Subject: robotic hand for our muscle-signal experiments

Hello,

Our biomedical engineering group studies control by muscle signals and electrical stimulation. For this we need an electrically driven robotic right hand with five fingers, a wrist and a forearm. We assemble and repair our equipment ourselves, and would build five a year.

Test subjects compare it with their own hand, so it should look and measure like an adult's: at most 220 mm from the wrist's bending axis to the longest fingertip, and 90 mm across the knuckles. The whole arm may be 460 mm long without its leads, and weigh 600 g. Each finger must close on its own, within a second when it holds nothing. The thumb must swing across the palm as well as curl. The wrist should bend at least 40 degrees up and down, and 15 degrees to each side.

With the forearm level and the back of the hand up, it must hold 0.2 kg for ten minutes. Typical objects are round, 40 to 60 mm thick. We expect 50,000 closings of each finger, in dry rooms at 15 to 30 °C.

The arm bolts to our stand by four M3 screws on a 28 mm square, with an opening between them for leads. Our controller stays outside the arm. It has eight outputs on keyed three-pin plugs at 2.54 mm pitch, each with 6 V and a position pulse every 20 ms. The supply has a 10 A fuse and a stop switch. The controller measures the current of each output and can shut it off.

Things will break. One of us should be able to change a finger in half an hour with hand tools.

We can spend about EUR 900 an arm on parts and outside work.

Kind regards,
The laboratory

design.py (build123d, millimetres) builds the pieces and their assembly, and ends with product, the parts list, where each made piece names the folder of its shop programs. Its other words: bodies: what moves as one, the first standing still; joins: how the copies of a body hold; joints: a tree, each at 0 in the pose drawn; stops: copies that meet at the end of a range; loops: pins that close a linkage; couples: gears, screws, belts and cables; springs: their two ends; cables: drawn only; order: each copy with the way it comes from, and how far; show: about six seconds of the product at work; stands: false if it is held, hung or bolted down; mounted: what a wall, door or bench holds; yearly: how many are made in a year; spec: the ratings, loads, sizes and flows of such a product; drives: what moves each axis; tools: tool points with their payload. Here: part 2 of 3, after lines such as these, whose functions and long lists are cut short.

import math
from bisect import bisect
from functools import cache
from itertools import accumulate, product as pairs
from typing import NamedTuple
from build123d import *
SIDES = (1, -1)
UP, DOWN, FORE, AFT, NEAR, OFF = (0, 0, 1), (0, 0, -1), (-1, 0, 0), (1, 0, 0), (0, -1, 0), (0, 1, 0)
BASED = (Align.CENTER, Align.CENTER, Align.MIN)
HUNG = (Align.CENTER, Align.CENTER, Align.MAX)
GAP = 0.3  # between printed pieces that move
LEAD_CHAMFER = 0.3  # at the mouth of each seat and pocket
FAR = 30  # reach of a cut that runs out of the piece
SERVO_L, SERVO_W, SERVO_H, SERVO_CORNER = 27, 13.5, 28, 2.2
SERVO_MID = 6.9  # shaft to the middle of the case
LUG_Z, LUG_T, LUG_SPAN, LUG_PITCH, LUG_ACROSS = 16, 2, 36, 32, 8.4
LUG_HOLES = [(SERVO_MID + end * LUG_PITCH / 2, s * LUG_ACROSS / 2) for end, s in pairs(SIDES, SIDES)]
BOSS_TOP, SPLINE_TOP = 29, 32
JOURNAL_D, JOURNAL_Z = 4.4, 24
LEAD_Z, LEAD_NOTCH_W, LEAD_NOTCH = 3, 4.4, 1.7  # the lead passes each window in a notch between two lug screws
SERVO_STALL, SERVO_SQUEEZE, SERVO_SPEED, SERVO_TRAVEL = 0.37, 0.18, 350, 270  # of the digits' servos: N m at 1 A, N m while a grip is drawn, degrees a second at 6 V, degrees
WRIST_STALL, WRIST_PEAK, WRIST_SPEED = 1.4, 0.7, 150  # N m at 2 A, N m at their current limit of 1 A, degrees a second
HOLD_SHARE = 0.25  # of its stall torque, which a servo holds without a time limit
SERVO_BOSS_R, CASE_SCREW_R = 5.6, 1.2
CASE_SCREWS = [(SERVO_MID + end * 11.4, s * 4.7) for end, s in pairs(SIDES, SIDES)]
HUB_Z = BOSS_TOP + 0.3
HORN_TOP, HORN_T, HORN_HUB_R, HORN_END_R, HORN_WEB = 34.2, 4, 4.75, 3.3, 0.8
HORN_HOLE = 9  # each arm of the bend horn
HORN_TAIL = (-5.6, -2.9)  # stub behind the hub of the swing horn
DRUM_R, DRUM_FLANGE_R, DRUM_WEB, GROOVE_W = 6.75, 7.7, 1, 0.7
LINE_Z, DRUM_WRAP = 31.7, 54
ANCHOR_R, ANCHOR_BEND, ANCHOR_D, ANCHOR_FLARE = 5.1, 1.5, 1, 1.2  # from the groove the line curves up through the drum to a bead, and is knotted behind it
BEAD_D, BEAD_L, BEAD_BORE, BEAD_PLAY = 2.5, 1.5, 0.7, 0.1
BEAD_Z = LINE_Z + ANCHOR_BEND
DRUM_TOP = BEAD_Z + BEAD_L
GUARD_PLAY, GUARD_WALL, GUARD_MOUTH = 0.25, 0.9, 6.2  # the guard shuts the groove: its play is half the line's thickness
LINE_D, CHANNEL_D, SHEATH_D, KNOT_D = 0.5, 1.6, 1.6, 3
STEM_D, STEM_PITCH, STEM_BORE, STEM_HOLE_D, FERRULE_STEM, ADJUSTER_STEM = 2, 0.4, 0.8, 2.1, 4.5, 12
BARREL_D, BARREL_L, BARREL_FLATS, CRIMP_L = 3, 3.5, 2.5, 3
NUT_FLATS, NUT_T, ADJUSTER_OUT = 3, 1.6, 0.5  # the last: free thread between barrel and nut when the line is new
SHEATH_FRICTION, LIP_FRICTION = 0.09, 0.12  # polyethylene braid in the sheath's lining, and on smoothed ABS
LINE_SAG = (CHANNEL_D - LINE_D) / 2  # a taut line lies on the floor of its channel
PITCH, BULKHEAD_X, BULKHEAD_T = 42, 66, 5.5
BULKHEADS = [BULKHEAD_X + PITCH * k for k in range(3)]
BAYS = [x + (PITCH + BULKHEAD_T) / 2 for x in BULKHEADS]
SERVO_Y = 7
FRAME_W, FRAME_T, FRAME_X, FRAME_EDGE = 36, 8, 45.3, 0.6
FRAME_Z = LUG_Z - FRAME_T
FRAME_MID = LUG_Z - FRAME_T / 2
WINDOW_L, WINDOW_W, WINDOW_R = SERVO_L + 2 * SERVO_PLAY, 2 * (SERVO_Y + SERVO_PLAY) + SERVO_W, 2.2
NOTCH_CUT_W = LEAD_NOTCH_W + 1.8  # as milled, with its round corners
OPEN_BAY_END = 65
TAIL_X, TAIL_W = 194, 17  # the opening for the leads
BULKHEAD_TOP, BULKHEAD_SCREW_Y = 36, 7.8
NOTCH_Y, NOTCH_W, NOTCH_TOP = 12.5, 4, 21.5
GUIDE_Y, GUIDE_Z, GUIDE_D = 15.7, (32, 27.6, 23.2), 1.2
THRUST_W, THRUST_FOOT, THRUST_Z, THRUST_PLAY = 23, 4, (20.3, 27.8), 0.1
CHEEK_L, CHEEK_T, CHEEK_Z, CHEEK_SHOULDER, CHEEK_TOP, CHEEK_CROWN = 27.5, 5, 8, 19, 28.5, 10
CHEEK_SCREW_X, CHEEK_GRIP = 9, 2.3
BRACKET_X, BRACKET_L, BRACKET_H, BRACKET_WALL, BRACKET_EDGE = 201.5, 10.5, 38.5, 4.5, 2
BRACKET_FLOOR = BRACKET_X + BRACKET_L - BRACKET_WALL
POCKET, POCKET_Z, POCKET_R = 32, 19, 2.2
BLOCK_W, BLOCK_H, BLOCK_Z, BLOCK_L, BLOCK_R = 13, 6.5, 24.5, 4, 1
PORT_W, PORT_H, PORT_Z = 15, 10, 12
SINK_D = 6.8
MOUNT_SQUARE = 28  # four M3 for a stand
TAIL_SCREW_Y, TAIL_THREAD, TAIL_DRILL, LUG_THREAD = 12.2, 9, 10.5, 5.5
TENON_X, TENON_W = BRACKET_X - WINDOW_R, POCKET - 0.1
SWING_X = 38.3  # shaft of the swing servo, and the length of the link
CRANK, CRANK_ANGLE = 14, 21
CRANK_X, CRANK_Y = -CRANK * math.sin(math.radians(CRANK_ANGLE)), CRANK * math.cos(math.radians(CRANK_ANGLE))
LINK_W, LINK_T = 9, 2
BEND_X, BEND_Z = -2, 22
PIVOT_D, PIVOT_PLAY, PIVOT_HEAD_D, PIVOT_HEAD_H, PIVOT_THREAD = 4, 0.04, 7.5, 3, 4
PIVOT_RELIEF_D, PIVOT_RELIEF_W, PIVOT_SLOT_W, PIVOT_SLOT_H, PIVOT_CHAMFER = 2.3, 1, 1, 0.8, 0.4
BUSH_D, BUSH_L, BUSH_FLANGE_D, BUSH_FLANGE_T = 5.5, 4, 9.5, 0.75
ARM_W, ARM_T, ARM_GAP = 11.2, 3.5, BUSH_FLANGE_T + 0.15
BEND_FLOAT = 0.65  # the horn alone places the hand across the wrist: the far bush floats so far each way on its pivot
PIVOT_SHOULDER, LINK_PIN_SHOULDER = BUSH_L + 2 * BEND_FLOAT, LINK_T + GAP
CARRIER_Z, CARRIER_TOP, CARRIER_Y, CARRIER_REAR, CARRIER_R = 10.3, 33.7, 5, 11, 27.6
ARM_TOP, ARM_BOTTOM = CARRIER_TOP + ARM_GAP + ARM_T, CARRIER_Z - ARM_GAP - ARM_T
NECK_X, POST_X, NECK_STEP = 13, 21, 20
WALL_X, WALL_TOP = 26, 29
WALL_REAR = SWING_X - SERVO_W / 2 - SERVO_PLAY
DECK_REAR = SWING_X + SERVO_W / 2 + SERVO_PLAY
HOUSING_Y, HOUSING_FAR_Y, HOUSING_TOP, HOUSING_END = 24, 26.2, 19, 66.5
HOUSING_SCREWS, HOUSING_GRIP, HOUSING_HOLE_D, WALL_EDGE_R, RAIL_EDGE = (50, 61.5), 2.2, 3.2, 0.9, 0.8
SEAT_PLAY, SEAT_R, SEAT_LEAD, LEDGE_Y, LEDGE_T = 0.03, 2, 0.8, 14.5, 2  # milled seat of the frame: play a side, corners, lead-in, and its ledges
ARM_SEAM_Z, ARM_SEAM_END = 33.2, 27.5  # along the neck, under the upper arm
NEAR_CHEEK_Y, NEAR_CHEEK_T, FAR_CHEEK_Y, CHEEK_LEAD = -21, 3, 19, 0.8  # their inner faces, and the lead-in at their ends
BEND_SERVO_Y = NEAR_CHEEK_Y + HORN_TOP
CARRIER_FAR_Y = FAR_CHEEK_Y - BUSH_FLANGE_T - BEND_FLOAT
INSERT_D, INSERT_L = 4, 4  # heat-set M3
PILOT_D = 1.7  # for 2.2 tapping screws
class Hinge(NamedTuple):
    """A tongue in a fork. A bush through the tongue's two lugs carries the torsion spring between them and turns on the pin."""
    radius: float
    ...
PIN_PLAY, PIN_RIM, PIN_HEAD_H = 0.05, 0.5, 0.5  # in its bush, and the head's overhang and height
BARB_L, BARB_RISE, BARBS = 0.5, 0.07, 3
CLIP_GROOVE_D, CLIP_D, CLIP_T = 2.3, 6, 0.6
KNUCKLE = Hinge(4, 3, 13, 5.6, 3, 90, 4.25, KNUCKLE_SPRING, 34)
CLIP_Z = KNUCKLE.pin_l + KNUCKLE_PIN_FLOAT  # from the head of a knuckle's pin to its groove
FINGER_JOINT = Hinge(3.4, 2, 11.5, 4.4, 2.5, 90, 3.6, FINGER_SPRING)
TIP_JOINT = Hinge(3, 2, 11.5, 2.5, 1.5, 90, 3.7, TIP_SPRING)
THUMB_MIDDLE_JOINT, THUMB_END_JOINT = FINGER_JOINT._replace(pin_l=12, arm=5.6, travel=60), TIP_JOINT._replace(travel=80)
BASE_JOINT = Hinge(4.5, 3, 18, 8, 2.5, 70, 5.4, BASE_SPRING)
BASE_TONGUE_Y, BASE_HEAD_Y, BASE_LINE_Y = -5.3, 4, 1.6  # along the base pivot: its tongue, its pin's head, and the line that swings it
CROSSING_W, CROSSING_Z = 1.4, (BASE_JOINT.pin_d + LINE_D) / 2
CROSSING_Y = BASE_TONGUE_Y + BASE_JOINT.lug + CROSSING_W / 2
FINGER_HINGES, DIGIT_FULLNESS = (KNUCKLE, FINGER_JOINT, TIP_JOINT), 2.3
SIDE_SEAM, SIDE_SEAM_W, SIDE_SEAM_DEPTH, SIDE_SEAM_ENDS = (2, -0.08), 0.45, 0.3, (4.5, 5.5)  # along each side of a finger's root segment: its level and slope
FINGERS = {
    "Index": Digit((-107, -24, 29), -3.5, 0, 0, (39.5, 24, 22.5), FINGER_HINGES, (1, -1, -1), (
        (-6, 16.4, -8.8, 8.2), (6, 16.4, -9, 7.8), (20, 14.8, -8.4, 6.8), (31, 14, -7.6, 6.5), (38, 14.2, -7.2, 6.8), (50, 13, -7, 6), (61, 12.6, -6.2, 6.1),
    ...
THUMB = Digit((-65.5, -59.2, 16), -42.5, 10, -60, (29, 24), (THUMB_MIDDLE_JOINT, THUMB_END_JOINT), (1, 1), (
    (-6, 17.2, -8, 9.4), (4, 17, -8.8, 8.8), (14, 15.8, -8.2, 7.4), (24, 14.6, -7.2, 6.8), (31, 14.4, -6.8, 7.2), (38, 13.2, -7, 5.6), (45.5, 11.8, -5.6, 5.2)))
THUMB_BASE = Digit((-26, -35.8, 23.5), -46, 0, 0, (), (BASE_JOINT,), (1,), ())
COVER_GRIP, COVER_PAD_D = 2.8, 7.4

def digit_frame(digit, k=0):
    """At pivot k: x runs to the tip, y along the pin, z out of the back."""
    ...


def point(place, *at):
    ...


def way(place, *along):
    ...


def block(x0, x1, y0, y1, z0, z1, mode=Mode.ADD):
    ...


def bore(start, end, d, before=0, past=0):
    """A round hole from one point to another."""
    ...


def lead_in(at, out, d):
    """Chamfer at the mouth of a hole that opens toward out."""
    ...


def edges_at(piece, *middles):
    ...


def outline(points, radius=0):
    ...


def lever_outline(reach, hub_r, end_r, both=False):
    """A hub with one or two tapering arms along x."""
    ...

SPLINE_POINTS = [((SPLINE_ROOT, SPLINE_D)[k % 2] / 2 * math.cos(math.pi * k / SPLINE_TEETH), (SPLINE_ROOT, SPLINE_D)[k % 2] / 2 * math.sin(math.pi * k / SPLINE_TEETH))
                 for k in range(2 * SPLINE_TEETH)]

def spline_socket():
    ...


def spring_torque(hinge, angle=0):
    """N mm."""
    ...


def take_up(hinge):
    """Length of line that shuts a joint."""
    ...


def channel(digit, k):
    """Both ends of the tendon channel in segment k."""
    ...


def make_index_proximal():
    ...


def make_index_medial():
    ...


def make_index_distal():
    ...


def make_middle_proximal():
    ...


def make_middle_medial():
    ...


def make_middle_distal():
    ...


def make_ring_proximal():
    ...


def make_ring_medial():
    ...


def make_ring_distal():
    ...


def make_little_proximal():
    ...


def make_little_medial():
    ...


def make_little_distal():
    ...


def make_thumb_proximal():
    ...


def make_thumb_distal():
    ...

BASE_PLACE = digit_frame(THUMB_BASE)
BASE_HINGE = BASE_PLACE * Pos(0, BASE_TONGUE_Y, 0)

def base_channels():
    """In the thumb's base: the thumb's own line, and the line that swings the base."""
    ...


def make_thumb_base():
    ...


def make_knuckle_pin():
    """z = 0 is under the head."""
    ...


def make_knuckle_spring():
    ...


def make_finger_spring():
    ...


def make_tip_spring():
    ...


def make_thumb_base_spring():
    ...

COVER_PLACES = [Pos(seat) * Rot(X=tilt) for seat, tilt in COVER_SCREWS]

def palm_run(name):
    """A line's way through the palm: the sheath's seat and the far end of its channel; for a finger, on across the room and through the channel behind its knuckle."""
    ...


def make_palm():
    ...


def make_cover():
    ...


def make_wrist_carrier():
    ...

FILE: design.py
def make_wrist_housing():
    half, rail = ARM_W / 2, FRAME_W / 2 + SEAT_PLAY
    with BuildPart() as wall:
        block(WALL_X, WALL_REAR, -HOUSING_Y, HOUSING_FAR_Y, FRAME_Z, WALL_TOP)
        fillet(wall.edges().filter_by_position(Axis.X, WALL_X, WALL_REAR - 1).filter_by_position(Axis.Z, FRAME_Z + 1, WALL_TOP), WALL_EDGE_R)
    with BuildPart() as piece:
        # neck with its two arms
        with BuildSketch(Plane.XY.offset(ARM_BOTTOM)):
            Circle(half)
            Rectangle(WALL_REAR, ARM_W, align=(Align.MIN, Align.CENTER))
        extrude(amount=ARM_TOP - ARM_BOTTOM)
        chamfer(piece.edges().group_by(Axis.Z)[-1], 0.6)
        block(-FAR, NECK_X, -FAR, FAR, ARM_BOTTOM + ARM_T, ARM_TOP - ARM_T, Mode.SUBTRACT)
        block(0, POST_X, -FAR, FAR, NECK_STEP, WALL_TOP, Mode.SUBTRACT)
        horn_room = outline([(WALL_REAR - 5.4, half + 0.5), (WALL_REAR + 0.5, -0.5), (WALL_REAR + 0.5, half + 0.5)])
        extrude(Plane.XY.offset(WALL_TOP) * horn_room, HORN_TOP + GAP - WALL_TOP, dir=(0, 0, 1), mode=Mode.SUBTRACT)
        block(NECK_X, ARM_SEAM_END, -half, SIDE_SEAM_DEPTH - half, ARM_SEAM_Z - SIDE_SEAM_W / 2, ARM_SEAM_Z + SIDE_SEAM_W / 2, Mode.SUBTRACT)
        # front wall, servo deck, and a rail on each side of the frame
        add(wall.part)
        block(WALL_REAR, DECK_REAR, -HOUSING_Y, HOUSING_FAR_Y, FRAME_Z, LUG_Z)
        block(WALL_REAR, DECK_REAR, -HOUSING_Y, SERVO_MID - LUG_SPAN / 2 - GAP, FRAME_Z, HOUSING_TOP)
        for s in SIDES:
            with BuildSketch(Plane.XZ.offset(-s * rail)) as side:
                with Locations((DECK_REAR, FRAME_Z)):
                    Rectangle(HOUSING_END - DECK_REAR, HOUSING_TOP - FRAME_Z, align=(Align.MIN, Align.MIN))
                fillet(side.vertices().group_by(Axis.X)[-1], 1.5)
            extrude(amount=-s * (HOUSING_Y - rail))
            # the frame slides in on a ledge, between milled faces with round inner corners, until it meets the deck
            ledge = outline([(s * LEDGE_Y, FRAME_Z), (s * LEDGE_Y, FRAME_Z - LEDGE_T), (s * (HOUSING_Y - LEDGE_T), FRAME_Z - LEDGE_T), (s * HOUSING_Y, FRAME_Z)])
            extrude(Plane.YZ.offset(DECK_REAR) * ledge, HOUSING_END - 1.5 - DECK_REAR, dir=AFT)
            block(DECK_REAR, DECK_REAR + SEAT_R, s * (rail - SEAT_R), s * rail, FRAME_Z, HOUSING_TOP)
            bore((DECK_REAR + SEAT_R, s * (rail - SEAT_R), FRAME_Z), (DECK_REAR + SEAT_R, s * (rail - SEAT_R), HOUSING_TOP), 2 * SEAT_R + 0.01)
            mouth_x = HOUSING_END - 2 * SEAT_LEAD
            extrude(Plane.XY.offset(FRAME_Z) * outline([(mouth_x, s * rail), (HOUSING_END, s * (rail + SEAT_LEAD)), (HOUSING_END, s * rail)]), FAR, dir=UP, mode=Mode.SUBTRACT)
        chamfer(edges_at(piece, *((HOUSING_SCREWS[0], s * HOUSING_Y, HOUSING_TOP) for s in SIDES)), RAIL_EDGE)
        block(WALL_REAR, DECK_REAR, SERVO_MID - WINDOW_L / 2, SERVO_MID + WINDOW_L / 2, 0, WALL_TOP, Mode.SUBTRACT)
        chamfer(edges_at(piece, *((SWING_X, SERVO_MID + s * WINDOW_L / 2, LUG_Z) for s in SIDES)), LEAD_CHAMFER)
        block(SWING_X - LEAD_NOTCH_W / 2, SWING_X + LEAD_NOTCH_W / 2, SERVO_MID - WINDOW_L / 2 - LEAD_NOTCH, 0, 0, WALL_TOP, Mode.SUBTRACT)
        for y, x in LUG_HOLES:
            bore((SWING_X + x, y, FRAME_Z), (SWING_X + x, y, LUG_Z), PILOT_D)
        for x, s in pairs(HOUSING_SCREWS, SIDES):
            bore((x, s * rail, FRAME_MID), (x, s * FAR, FRAME_MID), HOUSING_HOLE_D, 1)
            bore((x, s * (rail + HOUSING_GRIP), FRAME_MID), (x, s * FAR, FRAME_MID), 6)
        bore((0, 0, 0), (0, 0, ARM_TOP), BUSH_D, 0, 1)
        lead_in((0, 0, ARM_BOTTOM + ARM_T), UP, BUSH_D)
        lead_in((0, 0, ARM_TOP - ARM_T), DOWN, BUSH_D)
    return piece.part


def make_wrist_link():
    with BuildPart() as piece:
        with BuildSketch():
            with Locations((SWING_X / 2, 0)):
                SlotCenterToCenter(SWING_X, LINK_W)
            with Locations((0, 0), (SWING_X, 0)):
                Circle(PIVOT_D / 2, mode=Mode.SUBTRACT)
        extrude(amount=LINK_T)
    return piece.part


def shoulder_screw(shoulder):
    """Turned pivot with an M3 end; z = 0 is the step that it is tightened against."""
    head, shank, tip, c = PIVOT_HEAD_D / 2, (PIVOT_D - PIVOT_PLAY) / 2, -PIVOT_THREAD, PIVOT_CHAMFER
    top = shoulder + PIVOT_HEAD_H
    with BuildPart() as piece:
        with BuildSketch(Plane.XZ):
            Polygon((0, tip), (1.5 - c, tip), (1.5, tip + c), (1.5, -PIVOT_RELIEF_W), (PIVOT_RELIEF_D / 2, -PIVOT_RELIEF_W), (PIVOT_RELIEF_D / 2, 0), (shank, 0),
                    (shank, shoulder), (head, shoulder), (head, top - c), (head - c, top), (0, top), align=None)
        revolve(axis=Axis.Z)
        block(-head - 1, head + 1, -PIVOT_SLOT_W / 2, PIVOT_SLOT_W / 2, top - PIVOT_SLOT_H, top, Mode.SUBTRACT)  # for the driver
    return piece.part


def make_pivot_screw():
    return shoulder_screw(PIVOT_SHOULDER)


def make_link_pin():
    return shoulder_screw(LINK_PIN_SHOULDER)


# ---------------------------------------------------------------- forearm
LUG_SCREWS = [(x + along - SERVO_MID, s * SERVO_Y + across) for x, s, (along, across) in pairs(BAYS, SIDES, LUG_HOLES)]
LEAD_NOTCHES = [(x - s * (WINDOW_L / 2 + LEAD_NOTCH - NOTCH_CUT_W / 2), s * SERVO_Y) for x, s in pairs(BAYS, SIDES)]
BULKHEAD_SCREWS = [(x + BULKHEAD_T / 2, s * BULKHEAD_SCREW_Y) for x, s in pairs(BULKHEADS, SIDES)]
CHEEK_SCREWS = [x + end * CHEEK_SCREW_X for x, end in pairs(BAYS[:2], SIDES)]
SIDE_THREADS = [*((x, 3) for x in HOUSING_SCREWS), *((x, 2.5) for x in CHEEK_SCREWS)]
MOUNT_HOLES = [(y * MOUNT_SQUARE / 2, POCKET_Z + z * MOUNT_SQUARE / 2) for y, z in pairs(SIDES, SIDES)]


def make_frame():
    rail = FRAME_W / 2
    with BuildPart() as piece:
        block(FRAME_X, BRACKET_FLOOR, -rail, rail, FRAME_Z, LUG_Z)
        chamfer(piece.edges().filter_by(Axis.X).group_by(Axis.Z)[-1], FRAME_EDGE)
        with BuildSketch(Plane.XY.offset(FRAME_Z)):  # round noses lead it into the wrist housing
            with Locations((FRAME_X, 0)):
                RectangleRounded(2 * BRACKET_FLOOR, FRAME_W, WINDOW_R, align=(Align.MIN, Align.CENTER))
        extrude(amount=FRAME_T, mode=Mode.INTERSECT)
        with BuildSketch(Plane.XY.offset(FRAME_Z)):
            with Locations(*((x, 0) for x in BAYS)):
                RectangleRounded(WINDOW_L, WINDOW_W, WINDOW_R)
            with Locations((OPEN_BAY_END, 0)):
                RectangleRounded(FAR, WINDOW_W, WINDOW_R, align=(Align.MAX, Align.CENTER))
            with Locations((TAIL_X, 0)):
                RectangleRounded(FAR, TAIL_W, WINDOW_R, align=(Align.MIN, Align.CENTER))
            with Locations(*((TENON_X, s * (TENON_W + FAR) / 2) for s in SIDES)):
                RectangleRounded(FAR, FAR, WINDOW_R, align=(Align.MIN, Align.CENTER))
            with Locations(*LUG_SCREWS):
                Circle(0.8)
            with Locations(*BULKHEAD_SCREWS):
                Circle(1.25)
        extrude(amount=FRAME_T, mode=Mode.SUBTRACT)
        windows = piece.faces().sort_by(Axis.Z)[-1].inner_wires().sort_by(SortBy.LENGTH)[-len(BAYS):]
        chamfer(windows.edges(), LEAD_CHAMFER)
        with BuildSketch(Plane.XY.offset(FRAME_Z)):
            with Locations(*LEAD_NOTCHES):
                RectangleRounded(NOTCH_CUT_W, NOTCH_CUT_W, WINDOW_R)
        extrude(amount=FRAME_T, mode=Mode.SUBTRACT)
        for x, y in LUG_SCREWS:
            bore((x, y, LUG_Z), (x, y, LUG_Z - LUG_THREAD), 2)
        for s in SIDES:
            for x, d in SIDE_THREADS:
                bore((x, s * rail, FRAME_MID), (x, s * WINDOW_W / 2, FRAME_MID), d, 1, 1)
            bore((BRACKET_FLOOR, s * TAIL_SCREW_Y, FRAME_MID), (BRACKET_FLOOR - TAIL_THREAD, s * TAIL_SCREW_Y, FRAME_MID), 3)
            bore((BRACKET_FLOOR, s * TAIL_SCREW_Y, FRAME_MID), (BRACKET_FLOOR - TAIL_DRILL, s * TAIL_SCREW_Y, FRAME_MID), 2.5)
    return piece.part


def make_end_bracket():
    """x = 0 is its front face."""
    depth = BRACKET_L - BRACKET_WALL
    with BuildPart() as piece:
        block(0, BRACKET_L, -FRAME_W / 2, FRAME_W / 2, 0, BRACKET_H)
        fillet(piece.edges().group_by(Axis.X)[-1], BRACKET_EDGE)
        with BuildSketch(Plane.YZ):
            with Locations((0, POCKET_Z)):
                RectangleRounded(POCKET, POCKET, POCKET_R)
        extrude(amount=depth, mode=Mode.SUBTRACT)
        chamfer(piece.faces().sort_by(Axis.X)[0].inner_wires().edges(), LEAD_CHAMFER)
        with BuildSketch(Plane.YZ.offset(depth)):
            with Locations((0, BLOCK_Z)):
                RectangleRounded(BLOCK_W, BLOCK_H, BLOCK_R)
        extrude(amount=-BLOCK_L)
        with BuildSketch(Plane.YZ.offset(depth)):
            with Locations((0, PORT_Z)):
                RectangleRounded(PORT_W, PORT_H, POCKET_R)
            with Locations(*MOUNT_HOLES):
                Circle(1.5)
        extrude(amount=BRACKET_WALL, mode=Mode.SUBTRACT)
        with Locations(*(Plane((BRACKET_L, s * TAIL_SCREW_Y, FRAME_MID), z_dir=(1, 0, 0)) for s in SIDES)):
            CounterSinkHole(1.7, SINK_D / 2, BRACKET_WALL, 90)  # ISO 10642 M3
    return piece.part


def make_bulkhead():
    """x = 0 is its front face."""
    with BuildPart() as piece:
        with BuildSketch(Plane.YZ) as face:
            with Locations((0, LUG_Z)):
                Rectangle(FRAME_W, BULKHEAD_TOP - LUG_Z, align=(Align.CENTER, Align.MIN))
            fillet(face.vertices().group_by(Axis.Y)[-1], 1.5)
        extrude(amount=BULKHEAD_T)
        chamfer(piece.edges().filter_by(Plane.YZ).filter_by_position(Axis.Z, LUG_Z + 1, BULKHEAD_TOP + 1), 0.4)
        with BuildSketch(Plane.YZ):
            with Locations(*((s * NOTCH_Y, LUG_Z) for s in SIDES)):
                SlotOverall(2 * (NOTCH_TOP - LUG_Z), NOTCH_W, rotation=90)
        extrude(amount=BULKHEAD_T, mode=Mode.SUBTRACT)
        for s in SIDES:
            bore((BULKHEAD_T / 2, s * BULKHEAD_SCREW_Y, LUG_Z), (BULKHEAD_T / 2, s * BULKHEAD_SCREW_Y, BULKHEAD_TOP), PILOT_D)
            for z in GUIDE_Z:
                bore((0, s * GUIDE_Y, z), (BULKHEAD_T, s * GUIDE_Y, z), GUIDE_D)
    return piece.part


def make_front_bulkhead():
    """Holds the adjusters of the six sheaths."""
    with BuildPart() as piece:
        add(make_bulkhead())
        for s, z in pairs(SIDES, GUIDE_Z):
            bore((0, s * GUIDE_Y, z), (BULKHEAD_T, s * GUIDE_Y, z), STEM_HOLE_D)
    return piece.part


def make_thrust_block():
    """Passes the sheaths' thrust from the front bulkhead to the first two servos. It stands between their lug screws, under a drum guard, and lifts out to free them."""
    with BuildPart() as piece:
        gap = BAYS[0] - SERVO_L / 2 - BULKHEAD_X - BULKHEAD_T
        block(0, gap - THRUST_PLAY, -THRUST_W / 2, THRUST_W / 2, *THRUST_Z)
        for s in SIDES:
            block(0, gap - THRUST_PLAY, s * SERVO_Y - THRUST_FOOT / 2, s * SERVO_Y + THRUST_FOOT / 2, LUG_Z + LUG_T, THRUST_Z[0])
        chamfer(piece.edges().group_by(Axis.Z)[0], LEAD_CHAMFER)
    return piece.part


def make_side_cheek():
    """y = 0 lies on the frame; the outer face is toward -y."""
    with BuildPart() as piece:
        half = [(CHEEK_L / 2, CHEEK_Z), (CHEEK_L / 2, CHEEK_SHOULDER), (CHEEK_CROWN / 2, CHEEK_TOP)]
        extrude(Plane.XZ * outline([*half, *((-x, z) for x, z in half[::-1])], 2), CHEEK_T, dir=(0, -1, 0))
        chamfer(piece.edges().group_by(Axis.Y)[0], 0.5)
        with Locations(*(Plane((s * CHEEK_SCREW_X, -CHEEK_T, FRAME_MID), z_dir=(0, -1, 0)) for s in SIDES)):
            CounterBoreHole(1.45, 2.5, CHEEK_T - CHEEK_GRIP)
    return piece.part


ANCHOR = Pos(-ANCHOR_R, 0, BEAD_Z)


def make_drum():
    """. Heights as on the servo."""
    low, high = LINE_Z - GROOVE_W / 2, LINE_Z + GROOVE_W / 2
    with BuildPart() as piece:
        with BuildSketch(Plane.XZ):
            Polygon((0, HUB_Z), (DRUM_FLANGE_R - LEAD_CHAMFER, HUB_Z), (DRUM_FLANGE_R, HUB_Z + LEAD_CHAMFER), (DRUM_FLANGE_R, low - DRUM_FLANGE_R + DRUM_R), (DRUM_R, low),
                    (DRUM_R, high), (DRUM_FLANGE_R, high), (DRUM_FLANGE_R, DRUM_TOP), (0, DRUM_TOP), align=None)
        revolve(axis=Axis.Z)
        spline_socket()
        bore((0, 0, SPLINE_TOP + DRUM_WEB), (0, 0, DRUM_TOP), 5.7)
        # the bead's seat, the curved way up to it, and that way's flared mouth in the groove
        bore(ANCHOR.position, point(ANCHOR, 0, 0, BEAD_L), BEAD_D + BEAD_PLAY)
        with BuildSketch(Plane(ANCHOR)):
            Circle(ANCHOR_D / 2)
        revolve(axis=Axis(point(ANCHOR, -ANCHOR_BEND, 0, 0), OFF), revolution_arc=90, mode=Mode.SUBTRACT)
        bore((-ANCHOR_R - ANCHOR_BEND, 0, LINE_Z), (-FAR, 0, LINE_Z), ANCHOR_D)
        flare = outline([(ANCHOR_FLARE - DRUM_R, 0), (-DRUM_R, ANCHOR_FLARE), (-DRUM_R, -ANCHOR_FLARE)])
        extrude(Plane.XY.offset(low) * flare, GROOVE_W, dir=UP, mode=Mode.SUBTRACT)
    return piece.part


def make_drum_guard():
    """A cup that keeps a slack line in the drum's groove. It sits on the servo's case, round the boss, keyed by two case screws and kept down by the drum."""
    inner = DRUM_FLANGE_R + GUARD_PLAY
    outer, floor = inner + GUARD_WALL, BOSS_TOP - SERVO_H
    with BuildPart() as piece:
        with BuildSketch(Plane.XZ):
            Polygon((SERVO_BOSS_R + 0.1, SERVO_H), (outer - floor, SERVO_H), (outer, BOSS_TOP), (outer, DRUM_TOP - 0.5), (inner, DRUM_TOP - 0.5), (inner, BOSS_TOP + LEAD_CHAMFER),
                    (inner - LEAD_CHAMFER, BOSS_TOP), (SERVO_BOSS_R + 0.1, BOSS_TOP), align=None)
        revolve(axis=Axis.Z)
        for x, y in CASE_SCREWS[2:]:
            bore((x, y, SERVO_H), (x, y, BOSS_TOP + 0.2), 2 * (CASE_SCREW_R + 0.15))
        block(-FAR, FAR, GUARD_MOUTH, FAR, BOSS_TOP, DRUM_TOP, Mode.SUBTRACT)  # its own line leaves here
        block(-FAR, FAR, DRUM_FLANGE_R, FAR, SERVO_H, DRUM_TOP, Mode.SUBTRACT)  # and those of the servos behind pass here
    return piece.part


# ---------------------------------------------------------------- bought pieces
def make_servo_case():
    with BuildPart() as piece:
        with BuildSketch():
            with Locations((SERVO_MID, 0)):
                RectangleRounded(SERVO_L, SERVO_W, SERVO_CORNER)
        extrude(amount=SERVO_H)
        chamfer(piece.edges().group_by(Axis.Z)[-1], 0.4)
        for z in (5, LUG_Z + 5):  # seams of the case
            with BuildSketch(Plane.XY.offset(z)):
                with Locations((SERVO_MID, 0)):
                    Rectangle(SERVO_L + 1, SERVO_W + 1)
                    RectangleRounded(SERVO_L - 0.4, SERVO_W - 0.4, SERVO_CORNER, mode=Mode.SUBTRACT)
            extrude(amount=0.3, mode=Mode.SUBTRACT)
        with BuildSketch(Plane.XY.offset(LUG_Z)):
            with Locations((SERVO_MID, 0)):
                RectangleRounded(LUG_SPAN, SERVO_W - 1, 1)
            with Locations(*LUG_HOLES):
                Circle(1.15, mode=Mode.SUBTRACT)
        extrude(amount=LUG_T)
        with Locations((0, 0, SERVO_H)):
            Cylinder(SERVO_BOSS_R, BOSS_TOP - SERVO_H, align=BASED)
        extrude(Plane.XZ * outline([(8, SERVO_H), (17, SERVO_H), (15.5, SERVO_H + 1.7), (9.5, SERVO_H + 1.7)]), 5, both=True)  # gear cover
        with Locations(*((x, y, SERVO_H) for x, y in CASE_SCREWS)):
            Cylinder(CASE_SCREW_R, 0.7, align=BASED)
        bore((0, 0, JOURNAL_Z), (0, 0, BOSS_TOP), JOURNAL_D + 0.06)
    return piece.part


def make_servo_output():
    with BuildPart() as piece:
        with Locations((0, 0, JOURNAL_Z)):
            Cylinder(JOURNAL_D / 2, HUB_Z - JOURNAL_Z, align=BASED)
        extrude(Plane.XY.offset(BOSS_TOP + 0.05) * outline(SPLINE_POINTS), SPLINE_TOP - BOSS_TOP - 0.05, dir=(0, 0, 1))
        bore((0, 0, SPLINE_TOP), (0, 0, SPLINE_TOP - 6.5), 2)
    return piece.part


def horn(reach, hole_d, both):
    with BuildPart() as piece:
        extrude(Plane.XY.offset(HORN_TOP - HORN_T) * lever_outline(reach, HORN_HUB_R, HORN_END_R, both), HORN_T, dir=(0, 0, 1))
        if not both:
            extrude(Plane.XY.offset(HORN_TOP - HORN_T) * outline([(0, 0), (-HORN_HUB_R + 0.2, 0.8), HORN_TAIL, (-1, -HORN_HUB_R + 0.2)]), HORN_T, dir=(0, 0, 1))
        with Locations((0, 0, HUB_Z)):
            Cylinder(HORN_HUB_R - 0.3, HORN_TOP - HUB_Z, align=BASED)
        spline_socket()
        bore((0, 0, SPLINE_TOP + HORN_WEB), (0, 0, HORN_TOP), 5.8)
        for s in SIDES[:1 + both]:
            bore((s * reach, 0, HUB_Z), (s * reach, 0, HORN_TOP), hole_d)
    return piece.part


def make_swing_horn():
    return horn(CRANK, 3, False)


def make_bend_horn():
    return horn(HORN_HOLE, 2.5, True)


def screw(d, length, head, key, tip=None):
    """head: its outline (radius, height) from the rim to the top; key: a hexagon's size, or a cross if negative."""
    top, (tip_r, tip_l) = head[-1][1], tip or (0.38 * d, 0.12 * d)
    with BuildPart() as piece:
        with BuildSketch(Plane.XZ):
            Polygon((0, -length), (tip_r, -length), (d / 2, tip_l - length), (d / 2, min(top - head[0][0] + d / 2, 0) if top == 0 else 0), *head, (0, top), align=None)
        revolve(axis=Axis.Z)
        with BuildSketch(Plane.XY.offset(top)):
            if key > 0:
                RegularPolygon(key / 2, 6, major_radius=False)
            else:
                Rectangle(-key, 0.5)
                Rectangle(0.5, -key)
        extrude(amount=-0.55 * (top or d), mode=Mode.SUBTRACT)
    return piece.part


def cap_screw(d, length):
    head_r, key = {2: (1.9, 1.5), 2.5: (2.25, 2), 3: (2.75, 2.5)}[d]
    return screw(d, length, [(head_r, 0), (head_r, 0.9 * d), (head_r - 0.08 * d, d)], key)


def tapping_screw(length):
    return screw(2.2, length, [(2.1, 0), (2.1, 1.05), (1.4, 1.8)], -2.2, (0.2, 1.75))


def make_hinge_pin(d, length):
    """Headed pin for plastics; z = 0 is under the head. The head stops it going in, and the barbs, which bite into the first cheek, stop it backing out."""
    r, head = d / 2 - 0.01, d / 2 + PIN_RIM
    barbs = [p for k in range(BARBS) for p in ((r, 0.2 + k * BARB_L), (d / 2 + BARB_RISE, 0.2 + k * BARB_L))]
    with BuildPart() as piece:
        with BuildSketch(Plane.XZ):
            Polygon((0, -PIN_HEAD_H), (head, -PIN_HEAD_H), (head, 0), (r, 0), *barbs, (r, 0.2 + BARBS * BARB_L), (r, length - d / 10), (r - d / 10, length), (0, length), align=None)
        revolve(axis=Axis.Z)
    return piece.part


def make_knuckle_clip():
    """E-clip; its mouth opens toward +x."""
    with BuildPart() as piece:
        with BuildSketch():
            Circle(CLIP_D / 2)
            Circle(CLIP_GROOVE_D / 2, mode=Mode.SUBTRACT)
            Rectangle(CLIP_D, 0.84 * CLIP_GROOVE_D, align=(Align.MIN, Align.CENTER), mode=Mode.SUBTRACT)
        extrude(amount=CLIP_T)
    return piece.part


def sheath_end(stem):
    """Crimp barrel with two flats, on a hollow threaded stem with a rounded mouth."""
    with BuildPart() as piece:
        with BuildSketch():
            Circle(BARREL_D / 2)
            Rectangle(BARREL_FLATS, BARREL_D, mode=Mode.INTERSECT)
        extrude(amount=BARREL_L)
        Cylinder(STEM_D / 2, stem, align=HUNG)
        chamfer(piece.edges().sort_by(Axis.Z)[0], 0.2)
        Hole(STEM_BORE / 2)
        fillet(piece.edges().group_by(Axis.Z)[0].sort_by(SortBy.LENGTH)[0], 0.3)
        bore((0, 0, BARREL_L), (0, 0, BARREL_L - CRIMP_L), SHEATH_D)
    return piece.part


def make_adjuster_nut():
    with BuildPart() as piece:
        with BuildSketch():
            RegularPolygon(NUT_FLATS / 2, 6, major_radius=False, rotation=30)
            Circle(STEM_D / 2, mode=Mode.SUBTRACT)
        extrude(amount=NUT_T)
    return piece.part

def make_anchor_bead():
    with BuildPart() as piece:
        Cylinder(BEAD_D / 2, BEAD_L, align=BASED)
        Hole(BEAD_BORE / 2)
        fillet(piece.edges().filter_by(GeomType.CIRCLE), 0.15)
    return piece.part


def make_sleeve(hinge):
    """Plain bush through both lugs: the joint's bearing, and the mandrel of its spring."""
    with BuildPart() as piece:
        Cylinder(hinge.spring.sleeve_d / 2, 2 * hinge.lug)
        chamfer(piece.edges().filter_by(GeomType.CIRCLE), 0.15)
        Hole((hinge.pin_d + PIN_PLAY) / 2)
    return piece.part


def make_insert():
    with BuildPart() as piece:
        Cylinder(INSERT_D / 2, INSERT_L, align=HUNG)
        Hole(1.5)
    return piece.part


def make_bush():
    """z = 0 is the flange's free face."""
    with BuildPart() as piece:
        Cylinder(BUSH_FLANGE_D / 2, BUSH_FLANGE_T, align=BASED)
        Cylinder(BUSH_D / 2, BUSH_L, align=BASED)
        Hole(PIVOT_D / 2 + 0.01)
    return piece.part


PLUG_L, PLUG_W, PLUG_T, PLUG_PITCH = 14.5, 8, 2.7, 2.54


def make_plug():
    """Three-pin servo plug with its key; the lead enters at x = 0."""
    with BuildPart() as piece:
        block(0, PLUG_L, -PLUG_W / 2, PLUG_W / 2, 0, PLUG_T)
        block(PLUG_L - 6, PLUG_L, PLUG_W / 2, PLUG_W / 2 + 0.9, 0, 0.9)
        for y in (-PLUG_PITCH, 0, PLUG_PITCH):
            block(PLUG_L - 5, PLUG_L, y - 0.5, y + 0.5, PLUG_T / 2 - 0.5, PLUG_T / 2 + 0.5, Mode.SUBTRACT)
            block(PLUG_L - 9, PLUG_L - 6, y - 0.7, y + 0.7, PLUG_T - 0.4, PLUG_T, Mode.SUBTRACT)
    return piece.part


# ---------------------------------------------------------------- where the pieces stand
TENDONS = {"Index": (0, 1), "Middle": (1, 1), "Ring": (2, 1), "Little": (0, -1), "Thumb": (1, -1), "Thumb base": (2, -1)}  # bay and side of each servo
SERVOS = [Pos(BAYS[bay] - s * SERVO_MID, s * SERVO_Y, 0) * Rot(Z=90 - 90 * s) for bay, s in TENDONS.values()]
SWING_SERVO = Pos(SWING_X, 0, 0) * Rot(Z=90)
BEND_SERVO = Plane((BEND_X, BEND_SERVO_Y, BEND_Z), x_dir=FORE, z_dir=NEAR).location
DRUMS = [servo * Rot(Z=-90 - DRUM_WRAP * s) for servo, (_, s) in zip(SERVOS, TENDONS.values())]
ADJUSTERS = {name: Plane((BULKHEAD_X - NUT_T - ADJUSTER_OUT, s * GUIDE_Y, GUIDE_Z[bay]), x_dir=UP, z_dir=FORE).location for name, (bay, s) in TENDONS.items()}
NUT_LEVELS = (-ADJUSTER_OUT - NUT_T, -ADJUSTER_OUT - 2 * NUT_T - BULKHEAD_T)  # ahead of the bulkhead, and behind it
FERRULES = {name: Plane(palm_run(name)[0], z_dir=palm_run(name)[0] - palm_run(name)[1]).location for name in TENDONS}
SWING_HORN, BEND_HORN = SWING_SERVO * Rot(Z=CRANK_ANGLE), BEND_SERVO * Rot(Z=90)
LINK_PINS = [Pos(x + CRANK_X, CRANK_Y, HORN_TOP) for x in (0, SWING_X)]


def facing(at, toward):
    return Plane(at, x_dir=OFF if toward == AFT else AFT, z_dir=toward).location


PIVOTS = [facing((0, 0, CARRIER_TOP), UP), facing((0, 0, CARRIER_Z), DOWN), facing((BEND_X, CARRIER_FAR_Y, BEND_Z), OFF)]


class Knuckle(NamedTuple):
    """One of the fifteen joints of the digits."""
    name: str
    hinge: Hinge
    place: Location
    on: str  # the body before it
    on_copy: str
    piece: str  # the segment that it moves
    pin_from: int  # the side that its pin goes in from


JOINTS = []
for title in ("Middle", "Ring", "Index", "Little"):
    before = "hand", "Palm-1"
    for k, (joint, part) in enumerate((("knuckle", "proximal"), ("middle joint", "medial"), ("end joint", "distal"))):
        JOINTS.append(Knuckle(f"{title.lower()} {joint}", FINGER_HINGES[k], digit_frame(FINGERS[title], k), *before, f"{title} {part}", FINGERS[title].pins_from[k]))
        before = f"{title} {part}".lower(), f"{title} {part}-1"
JOINTS += [Knuckle("thumb middle joint", THUMB_MIDDLE_JOINT, digit_frame(THUMB, 0), "thumb base", "Thumb base-1", "Thumb proximal", THUMB.pins_from[0]),
           Knuckle("thumb end joint", THUMB_END_JOINT, digit_frame(THUMB, 1), "thumb proximal", "Thumb proximal-1", "Thumb distal", THUMB.pins_from[1]),
           Knuckle("thumb swing", BASE_JOINT, BASE_HINGE, "hand", "Palm-1", "Thumb base", THUMB_BASE.pins_from[0])]
PLACE = {**{j.piece: j.place for j in JOINTS}, "Thumb base": BASE_PLACE}
PIN_NAMES = {(h.pin_d, h.pin_l): name for h, name in ((KNUCKLE, "Knuckle pin"), (FINGER_JOINT, "Finger pin"), (THUMB_MIDDLE_JOINT, "Thumb pin"), (BASE_JOINT, "Thumb base pin"))}
PINNED = {name: [j for j in JOINTS if (j.hinge.pin_d, j.hinge.pin_l) == size] for size, name in PIN_NAMES.items()}
PIN = {j.name: f"{name}-{k}" for name, joints in PINNED.items() for k, j in enumerate(joints, 1)}
CLIP = {j.name: f"Knuckle clip-{k}" for k, j in enumerate(PINNED["Knuckle pin"], 1)}
KINDS = {"Knuckle": KNUCKLE, "Finger": FINGER_JOINT, "Tip": TIP_JOINT, "Thumb base": BASE_JOINT}
SPRUNG = {kind: [j for j in JOINTS if j.hinge.spring == hinge.spring] for kind, hinge in KINDS.items()}
SPRING, SLEEVE = ({j.name: f"{kind} {part}-{k}" for kind, joints in SPRUNG.items() for k, j in enumerate(joints, 1)} for part in ("spring", "sleeve"))


def pin_place(j):
    return j.place * Rot(X=90 * j.pin_from) * Pos(0, 0, BASE_TONGUE_Y - BASE_HEAD_Y if j.hinge == BASE_JOINT else -j.hinge.pin_l / 2)


def pins(name):
    hinge = PINNED[name][0].hinge
    pin = make_knuckle_pin() if hinge == KNUCKLE else make_hinge_pin(hinge.pin_d, hinge.pin_l)
    return [pin_place(j) * pin for j in PINNED[name]]


def at_joints(kind, piece, turn=Location()):
    return [j.place * turn * piece for j in SPRUNG[kind]]


# Each servo's lead, from its case to its plug: points on the way, the plug's place on the floor and its heading.
LEADS = {
    "Index": ([(71.5, 11, 3), (71.5, 19, 2), (78, 26, 1), (92, 36, 1), (108, 48, 1.4), (118, 53.5, 1.4), (129, 60, 1.4)], (137, 68), 47),
    "Middle": ([(114, 11, 3), (114, 18, 2)], (121, 24), 0),
    "Ring": ([(156, 11.5, 3), (160, 16.8, 3), (170, 17, 3), (185, 17, 3), (192, 10, 3.5), (198, 3, 9), (207, 1, 12), (215, 2, 12), (240, 8.5, 12), (253, 9, 11), (258, 1, 7), (255, -8, 3)], (249, -14), -135),
    "Little": ([(108, -2, 3), (108.5, 8, 2), (108.5, 18, 1.4)], (102, 23.5), 180),
    "Thumb": ([(151, -9.5, 3), (156.5, -15.5, 2), (162, -22, 2), (163.4, -32.5, 2), (159, -45.5, 2), (153, -53, 2), (148.5, -57, 1.5)], (147.5, -61), -82),
    "Thumb base": ([(192.5, -11, 3), (196.5, -18, 2.5), (203, -21, 2), (213.5, -22, 2), (222, -25.5, 2), (222.5, -32, 2), (214, -35.5, 2), (205, -33, 1.5)], (199.5, -30.8), 173),
    "Swing": ([(41, -9.6, 2), (46, -8, 4), (49, -3.6, 12), (54, 2, 14.5), (60, 3, 10), (62.5, 5, 3.5), (64.5, 11, 1.2), (66.5, 25, 1.2)], (61, 31.5), 180),
    "Bend": ([(10, 11.5, 21), (16, 15, 14.5), (19.5, 20, 6), (23.5, 25.5, 2)], (30, 27.5), 0),
}
PLUGS = [Pos(*at, 0) * Rot(Z=heading) for _, at, heading in LEADS.values()]
LINE = "#3a3a36 plastic"
CORE_D, CORES = 1.2, ("white plastic", "#b3182b plastic", "black plastic")  # signal, supply, ground


def cable(d, finish, run):
    """run: (body, point) or (body, point, direction); a direction left out follows the neighbours."""
    points = [Vector(p[1]) for p in run]
    steps = [(b - a).normalized() for a, b in zip(points, points[1:])]
    ways = [Vector(p[2]) if len(p) > 2 else a + b for p, a, b in zip(run, steps[:1] + steps, steps + steps[-1:])]
    return {"d": d, "finish": finish, "through": [[p[0], list(at), list(w.normalized())] for p, at, w in zip(run, points, ways)]}


def lead(name, servo, plug):
    on = "carrier" if name == "Bend" else "forearm"
    run = [(on, point(servo, SERVO_MID - SERVO_L / 2, 0, LEAD_Z), way(servo, *FORE)),
           *((on if k == 0 else "forearm", p) for k, p in enumerate(LEADS[name][0])), ("forearm", point(plug, 0, 0, PLUG_T / 2), way(plug, *AFT))]
    middle = cable(CORE_D, "", run)["through"]
    return [cable(CORE_D, finish, [(body, Vector(at) + Vector(UP).cross(Vector(w)).normalized() * CORE_D * (1 - k), w) for body, at, w in middle]) for k, finish in enumerate(CORES)]


# Each sheath's way from its adjuster to its ferrule, as points on the forearm and across the wrist. Each is one free bow beside the housing: the fingers' on the far side
# and under the bend pivot, the thumb's on the near side. In every pose of the wrist each is 9 mm or more longer than its shortest way, and bends no tighter than R7
SHEATH_WAYS = {
    "Index": ([(49.5, 18.5, 31), (40.5, 25, 28), (34, 33, 23), (27, 38.5, 15.5), (18.5, 39, 8.5), (9, 34.5, 4)], [(0.5, 27, 4.5), (-7, 19.5, 8.5), (-16.5, 15.5, 13.5)]),
    "Middle": ([(49.5, 18.5, 27), (41, 25.5, 23.5), (34.5, 33, 18), (27.5, 37.5, 10.5), (18, 36, 4.5), (8.5, 29.5, 3.5)], [(1, 22, 7.5), (-7, 17, 14), (-16.5, 15, 21)]),
    "Ring": ([(49.5, 19, 23), (41.5, 27, 21.5), (35.5, 35.5, 17), (27.5, 40, 10.5), (17.5, 38.5, 5), (8.5, 32, 3)], [(0.5, 23.5, 5.5), (-7, 17.5, 11), (-16.5, 15, 17.5)]),
    "Little": ([(50.5, -11.5, 31), (46.5, -2, 28), (46, 8.5, 25), (46, 19, 22), (43.5, 29, 18), (37, 37, 14.5), (28, 42, 10.5), (17.5, 41, 7.5), (8, 36, 6)],
               [(0, 28.5, 6), (-8, 21, 7.5), (-17, 16.5, 10)]),
    "Thumb": ([(50.5, -18.5, 25), (44, -25, 19), (40, -32, 11.5), (32, -37, 6), (21.5, -37, 5.5)], [(12.5, -33, 11), (4.5, -29, 17.5)]),
    "Thumb base": ([(50.5, -19.5, 21.5), (45, -28.5, 17.5), (41, -36.5, 11), (33, -40.5, 4.5), (22, -38.5, 3)], [(13.5, -32.5, 7.5), (5.5, -28, 13.5)]),
}


def sheath_run(name):
    (behind, across), adjuster, ferrule, crimp = SHEATH_WAYS[name], ADJUSTERS[name], FERRULES[name], (BARREL_L - CRIMP_L, BARREL_L)
    return [*(("forearm", point(adjuster, 0, 0, z), FORE) for z in crimp), *(("forearm", p) for p in behind),
            *(("carrier", p) for p in across[:-1]), ("hand", across[-1]), *(("hand", point(ferrule, 0, 0, z), way(ferrule, *DOWN)) for z in crimp[::-1])]


def chain(name):
    """The joints that a servo closes, from the palm outward."""
    return [j for j in JOINTS if j.piece.startswith(name)] if name != "Thumb" else JOINTS[-3:-1]


def straight(body, *points):
    """Straight lengths of line through a channel."""
    steps = [b - a for a, b in zip(points, points[1:])]
    return [(body, p, w) for p, w in zip(points, steps + steps[-1:])]


def on_drum(name, drum):
    """From the knot on its bead into the groove."""
    wheel = f"{name} drum".lower()
    return [*((wheel, point(drum * ANCHOR, 0, 0, z), DOWN) for z in (BEAD_L, 0)), (wheel, point(drum, -ANCHOR_R - ANCHOR_BEND, 0, LINE_Z), way(drum, *FORE)),
            (wheel, point(drum, -DRUM_R - LINE_D / 2, 0, LINE_Z))]


def tendon(name, drum):
    bay, s = TENDONS[name]
    run = [*on_drum(name, drum), ("forearm", drum.position + Vector(0, s * (DRUM_R + LINE_D / 2), LINE_Z), FORE)]
    for x, z in zip(BULKHEADS[bay:0:-1], GUIDE_Z):
        run += [("forearm", (x + along, s * GUIDE_Y, z), FORE) for along in (BULKHEAD_T, 0)]
    run.append(("forearm", point(ADJUSTERS[name], 0, 0, -ADJUSTER_STEM), FORE))
    inside = palm_run(name)[1:]
    if name in FINGERS:
        inside[-1] -= way(digit_frame(FINGERS[name]), 0, 0, LINE_SAG)
    run += [*sheath_run(name)[1:-1], ("hand", point(FERRULES[name], 0, 0, -FERRULE_STEM), way(FERRULES[name], *DOWN)), *(("hand", p) for p in inside)]
    if name == "Thumb base":
        return cable(LINE_D, LINE, run + straight("thumb base", *(point(BASE_PLACE, *p) for p in base_channels()[1])))
    if name == "Thumb":
        run += [("hand", point(BASE_PLACE, 0, CROSSING_Y, CROSSING_Z)), *straight("thumb base", *(point(BASE_PLACE, *p) for p in base_channels()[0]))]
    for k, j in enumerate(chain(name)):
        start, end = (point(j.place, p.X, p.Y, p.Z - LINE_SAG) for p in channel(FINGERS.get(name, THUMB), k))
        run += [(j.piece.lower(), start, end - start), (j.piece.lower(), end, way(j.place, *AFT))]
    return cable(LINE_D, LINE, run)


def drum_turn(name):
    """Degrees of the drum that shut all of its joints."""
    return math.degrees(sum(take_up(j.hinge) for j in chain(name)) / (DRUM_R + LINE_D / 2))


def bends(points):
    """Radians that a run through these points turns by."""
    steps = [Vector(b) - Vector(a) for a, b in zip(points, points[1:])]
    return sum(math.radians(a.get_angle(b)) for a, b in zip(steps, steps[1:]))


def efficiency(name):
    """Share of the drum's pull that reaches the first joint, past the guides, the sheath and the palm's channels."""
    drum, sheath = DRUMS[list(TENDONS).index(name)], [p[1] for p in sheath_run(name)]
    points = [p for _, p, _ in tendon(name, drum)["through"]][len(on_drum(name, drum)):]
    end = 1 + 2 * TENDONS[name][0] + len(sheath) + len(palm_run(name)) + 3 * (name == "Thumb")
    return math.exp(-SHEATH_FRICTION * bends(sheath) - LIP_FRICTION * (bends(points[:end]) - bends(sheath)))


def tendon_drive(name, k):
    """Torques are those left at the open joint, where the line's arm is shortest, after the return spring.
    Rated is what stays of a squeeze when the servo has fallen back to holding: friction takes its share of the squeeze, and none of the hold."""
    first, held = chain(name)[0], min(SERVO_SQUEEZE * efficiency(name), HOLD_SHARE * SERVO_STALL)
    rated, peak = ((torque * first.hinge.arm / (DRUM_R + LINE_D / 2) - spring_torque(first.hinge) / 1000) for torque in (held, SERVO_STALL * efficiency(name)))
    return {"joint": first.name, "by": [f"Servo case-{k}", f"Servo output-{k}"], "rated": round(rated, 3), "peak": round(peak, 3),
            "speed": round(SERVO_SPEED * first.hinge.travel / drum_turn(name)), "brake": False}


def copies(name, *numbers):
    return [f"{name}-{k}" for k in numbers]


def put(names, side=None, travel=20):
    step = {"put": [names] if isinstance(names, str) else names}
    return {**step, "from": list(side), "travel": travel} if side else step


def hinge_steps(j, segment_name=None):
    """The spring from below, its bush from the side, the segment from ahead, the pin, and at a knuckle its clip from below."""
    across, below = way(j.place, 0, j.pin_from, 0), way(j.place, *DOWN)
    return [put(SPRING[j.name], below, 15), put(SLEEVE[j.name], across, 2 * j.hinge.lug + 2),
            put(segment_name or f"{j.piece}-1", way(j.place, *AFT), 45 if j.hinge == BASE_JOINT else 18), put(PIN[j.name], across, j.hinge.pin_l + 3),
            *([put(CLIP[j.name], below, 15)] if j.name in CLIP else [])]


def adjuster_steps(k):
    """With its front nut run on, it goes through the bulkhead without turning, and the rear nut locks it."""
    return [{"group": f"adjuster {k}", "steps": [put(f"Sheath adjuster-{k}"), put(f"Adjuster nut-{k}", AFT, ADJUSTER_STEM)]},
            put(f"@adjuster {k}", FORE, ADJUSTER_STEM), put(f"Adjuster nut-{k + len(TENDONS)}", AFT, 6)]


def digit_steps(root, *outer):
    """A digit is built aside, and then pinned to the palm."""
    return [{"group": root.piece, "steps": [put(f"{root.piece}-1"), *(step for j in outer for step in hinge_steps(j))]}, *hinge_steps(root, f"@{root.piece}")]


if __name__ == "__main__":
    bulkhead, cheek, drum, pivot_screw, link_pin = make_bulkhead(), make_side_cheek(), make_drum(), make_pivot_screw(), make_link_pin()
    guard, wrist_case, wrist_output, bead = make_drum_guard(), make_servo_case(), make_servo_output(), make_anchor_bead()
    adjuster, ferrule, nut, clip = sheath_end(ADJUSTER_STEM), sheath_end(FERRULE_STEM), make_adjuster_nut(), make_knuckle_clip()
    case, output, insert, bush, plug = make_servo_case(), make_servo_output(), make_insert(), make_bush(), make_plug()
    lug_screw, cheek_screw, housing_screw, cover_screw = cap_screw(2, 6), cap_screw(2.5, 6), cap_screw(3, 6), cap_screw(3, 6)
    short_tapper, long_tapper = tapping_screw(9.5), tapping_screw(16)
    hub_screw = screw(2, 6, [(2.7, 0), (2.7, 0.9), (2.4, 1.2)], 1.5)
    horn_screw = screw(2.5, 6, [(2.35, 0), (2.35, 0.25), (2.1, 0.6), (1.6, 1.05), (0.95, 1.4)], 1.5)
    tail_screw = screw(3, 12, [(3.36, 0)], 2)
    assembly = Compound(children=[
        Location() * make_frame(),  # Frame-1
        Pos(BRACKET_X, 0, 0) * make_end_bracket(),  # End bracket-1
        *[facing((BRACKET_X + BRACKET_L - 0.04, s * TAIL_SCREW_Y, FRAME_MID), AFT) * tail_screw for s in SIDES],  # Bracket screw
        Pos(BULKHEAD_X, 0, 0) * make_front_bulkhead(),  # Front bulkhead-1
        Pos(BULKHEAD_X + BULKHEAD_T + THRUST_PLAY / 2, 0, 0) * make_thrust_block(),  # Thrust block-1
        *[Pos(x, 0, 0) * bulkhead for x in BULKHEADS[1:]],  # Bulkhead
        *[facing((x, y, FRAME_Z), DOWN) * long_tapper for x, y in BULKHEAD_SCREWS],  # Bulkhead screw
        *[Pos(x, s * FRAME_W / 2, 0) * Rot(Z=90 + 90 * s) * cheek for s, x in pairs(SIDES, BAYS[:2])],  # Side cheek
        *[facing((x, s * (FRAME_W / 2 + CHEEK_GRIP), FRAME_MID), (0, s, 0)) * cheek_screw for s, x in pairs(SIDES, CHEEK_SCREWS)],  # Cheek screw
        *[place * case for place in SERVOS],  # Servo case
        *[place * output for place in SERVOS],  # Servo output
        *[place * wrist_case for place in (SWING_SERVO, BEND_SERVO)],  # Wrist servo case
        *[place * wrist_output for place in (SWING_HORN, BEND_SERVO)],  # Wrist servo output
        *[Pos(x, y, LUG_Z + LUG_T) * lug_screw for x, y in LUG_SCREWS],  # Lug screw
        *[servo * Pos(x, y, LUG_Z + LUG_T) * short_tapper for servo, (x, y) in pairs((SWING_SERVO, BEND_SERVO), LUG_HOLES)],  # Wrist servo screw
        *[place * guard for place in SERVOS],  # Drum guard
        *[place * drum for place in DRUMS],  # Drum
        *[place * ANCHOR * bead for place in DRUMS],  # Anchor bead
        *[place * adjuster for place in ADJUSTERS.values()],  # Sheath adjuster
        *[place * Pos(0, 0, z) * nut for z, place in pairs(NUT_LEVELS, ADJUSTERS.values())],  # Adjuster nut
        *[place * ferrule for place in FERRULES.values()],  # Sheath ferrule
        *[place * Pos(0, 0, SPLINE_TOP + web) * hub_screw for place, web in (*((p, DRUM_WEB) for p in SERVOS), (SWING_HORN, HORN_WEB), (BEND_HORN, HORN_WEB))],  # Hub screw
        *[place * plug for place in PLUGS],  # Plug
        Location() * make_wrist_housing(),  # Wrist housing-1
        *[facing((x, s * (FRAME_W / 2 + HOUSING_GRIP), FRAME_MID), (0, s, 0)) * housing_screw for s, x in pairs(SIDES, HOUSING_SCREWS)],  # Housing screw
        Location() * make_wrist_carrier(),  # Wrist carrier-1
        *[place * Pos(0, 0, play) * bush for place, play in zip(PIVOTS, (ARM_GAP - BUSH_FLANGE_T, ARM_GAP - BUSH_FLANGE_T, BEND_FLOAT))],  # Bush
        *[place * pivot_screw for place in PIVOTS],  # Pivot screw
        SWING_HORN * make_swing_horn(),  # Swing horn-1
        LINK_PINS[0] * Pos(0, 0, (LINK_PIN_SHOULDER - LINK_T) / 2) * make_wrist_link(),  # Wrist link-1
        *[place * link_pin for place in LINK_PINS],  # Link pin
        BEND_HORN * make_bend_horn(),  # Bend horn-1
        *[BEND_HORN * Pos(s * HORN_HOLE, 0, HORN_TOP + NEAR_CHEEK_T) * horn_screw for s in SIDES],  # Horn screw
        *[place * insert for place in (*PIVOTS, LINK_PINS[0], *(p * Pos(0, 0, -COVER_GRIP) for p in COVER_PLACES))],  # Insert
        Location() * make_palm(),  # Palm-1
        Location() * make_cover(),  # Cover-1
        *[place * cover_screw for place in COVER_PLACES],  # Cover screw
        PLACE["Index proximal"] * make_index_proximal(),  # Index proximal-1
        PLACE["Index medial"] * make_index_medial(),  # Index medial-1
        PLACE["Index distal"] * make_index_distal(),  # Index distal-1
        PLACE["Middle proximal"] * make_middle_proximal(),  # Middle proximal-1
        PLACE["Middle medial"] * make_middle_medial(),  # Middle medial-1
        PLACE["Middle distal"] * make_middle_distal(),  # Middle distal-1
        PLACE["Ring proximal"] * make_ring_proximal(),  # Ring proximal-1
        PLACE["Ring medial"] * make_ring_medial(),  # Ring medial-1
        PLACE["Ring distal"] * make_ring_distal(),  # Ring distal-1
        PLACE["Little proximal"] * make_little_proximal(),  # Little proximal-1
        PLACE["Little medial"] * make_little_medial(),  # Little medial-1
        PLACE["Little distal"] * make_little_distal(),  # Little distal-1
        PLACE["Thumb base"] * make_thumb_base(),  # Thumb base-1
        PLACE["Thumb proximal"] * make_thumb_proximal(),  # Thumb proximal-1
        PLACE["Thumb distal"] * make_thumb_distal(),  # Thumb distal-1
        *at_joints("Knuckle", make_knuckle_spring()),  # Knuckle spring
        *at_joints("Finger", make_finger_spring()),  # Finger spring
        *at_joints("Tip", make_tip_spring()),  # Tip spring
        *at_joints("Thumb base", make_thumb_base_spring()),  # Thumb base spring
        *at_joints("Knuckle", make_sleeve(KNUCKLE), Rot(X=90)),  # Knuckle sleeve
        *at_joints("Finger", make_sleeve(FINGER_JOINT), Rot(X=90)),  # Finger sleeve
        *at_joints("Tip", make_sleeve(TIP_JOINT), Rot(X=90)),  # Tip sleeve
        *at_joints("Thumb base", make_sleeve(BASE_JOINT), Rot(X=90)),  # Thumb base sleeve
        *pins("Knuckle pin"),  # Knuckle pin
        *[pin_place(j) * Pos(0, 0, CLIP_Z) * Rot(Z=90 * j.pin_from) * clip for j in PINNED["Knuckle pin"]],  # Knuckle clip
        *pins("Finger pin"),  # Finger pin
        *pins("Thumb pin"),  # Thumb pin
        *pins("Thumb base pin"),  # Thumb base pin
    ])

IVORY, BLACK, ORANGE = "#e9e4cd plastic", "blackened steel", "#f58220 paint"
SERVO = f"mini servo 27 x 13.5 x 28, metal gears, 6 V 1 A, {SERVO_STALL} N m, {SERVO_TRAVEL} degrees, 20-tooth spline"
WRIST_SERVO = f"high-torque mini servo 27 x 13.5 x 28, coreless motor, steel gears 680:1, 6 V 2 A, {WRIST_STALL} N m, 180 degrees, 20-tooth spline, current limit and thermal cut-back"
PRINTED = ["Palm", "Cover", "Wrist housing", "Wrist carrier", "Front bulkhead", "Bulkhead", "Side cheek", *(j.piece for j in JOINTS)]
FIST = {f"{name.lower()} knuckle": 70 for name in FINGERS}


def made(name, material, finish, **more):
    return {name: {"folder": name.lower().replace(" ", "_"), "material": material, "finish": finish, **more}}


def thread(d, pitch, start, end, male=False):
    return {"male": male, "d": d, "pitch": pitch, "from": list(start), "to": list(end)}


product = {
    "name": "Five-fingered tendon hand with wrist and servo forearm",
    "yearly": 5,
    "pieces": {
        **{name: words for piece in PRINTED for name, words in made(piece, "ABS", IVORY).items()},
        **made("Drum", "ABS", "black plastic"),
        **made("Drum guard", "ABS", "black plastic"),
        **made("Thrust block", "ABS", "black plastic"),
        **made("Frame", "aluminium 6061-T6", "aluminium"),
        **made("End bracket", "aluminium 6061-T6", "aluminium"),
        **made("Wrist link", "aluminium 5052-H32", "aluminium"),
        **made("Pivot screw", "stainless steel 303", "stainless steel"),
        **made("Knuckle pin", "stainless steel 303", "stainless steel"),
        **made("Link pin", "stainless steel 303", "stainless steel"),
        **{name: words for kind in KINDS for name, words in made(f"{kind} spring", "spring steel", "steel", flexible=True).items()},
        "Servo case": {"bought": SERVO, "finish": "black plastic", "material": "PA6-GF30", "grams": 17},
        "Servo output": {"bought": SERVO, "finish": "brass", "material": "brass", "grams": 0.9, "threads": [thread(2, 0.4, (0, 0, SPLINE_TOP), (0, 0, SPLINE_TOP - 6))]},
        "Wrist servo case": {"bought": WRIST_SERVO, "finish": "black plastic", "material": "PA6-GF30", "grams": 24},
        "Wrist servo output": {"bought": WRIST_SERVO, "finish": "steel", "material": "steel C45", "grams": 0.9,
                               "threads": [thread(2, 0.4, (0, 0, SPLINE_TOP), (0, 0, SPLINE_TOP - 6))]},
        "Swing horn": {"bought": "servo horn, one arm of 14, 20-tooth spline, M3, anodised", "finish": ORANGE, "material": "aluminium", "grams": 1.7,
                       "threads": [thread(3, 0.5, (CRANK, 0, HORN_TOP), (CRANK, 0, HORN_TOP - HORN_T))]},
        "Bend horn": {"bought": "servo horn, two arms of 9, 20-tooth spline, M2.5, anodised", "finish": ORANGE, "material": "aluminium", "grams": 1.9,
                      "threads": [thread(2.5, 0.45, (s * HORN_HOLE, 0, HORN_TOP), (s * HORN_HOLE, 0, HORN_TOP - HORN_T)) for s in SIDES]},
        "Hub screw": {"bought": "servo horn screw M2x6, washer head 5.4", "finish": "brass", "material": "brass", "grams": 0.35, "threads": [thread(2, 0.4, (0, 0, 0), (0, 0, -6), True)]},
        "Plug": {"bought": "keyed servo plug, 3 pins at 2.54, 3 A", "finish": "black plastic", "material": "PA6", "grams": 0.5},
        "Bush": {"bought": "flanged plain bush 4 x 5.5 x 4", "finish": "#e9e4cd plastic", "material": "acetal (POM)", "grams": 0.1},
        "Insert": {"bought": "INSERT M3x4"},
        "Bracket screw": {"bought": "ISO10642 M3x12"},
        "Bulkhead screw": {"bought": "TAPPING 2.2x16"},
        "Wrist servo screw": {"bought": "TAPPING 2.2x9.5"},
        "Knuckle clip": {"bought": f"DIN6799 {CLIP_GROOVE_D}", "finish": "stainless steel"},
        "Anchor bead": {"bought": f"brass line bead {BEAD_D} x {BEAD_L}, bore {BEAD_BORE}", "finish": "brass", "material": "brass", "grams": 0.06},
        "Sheath adjuster": {"bought": f"crimp end for {SHEATH_D} coil sheath, hollow stem M2 x {ADJUSTER_STEM}", "finish": BLACK, "material": "stainless steel 303", "grams": 0.38,
                            "threads": [thread(STEM_D, STEM_PITCH, (0, 0, 0), (0, 0, -ADJUSTER_STEM), True)]},
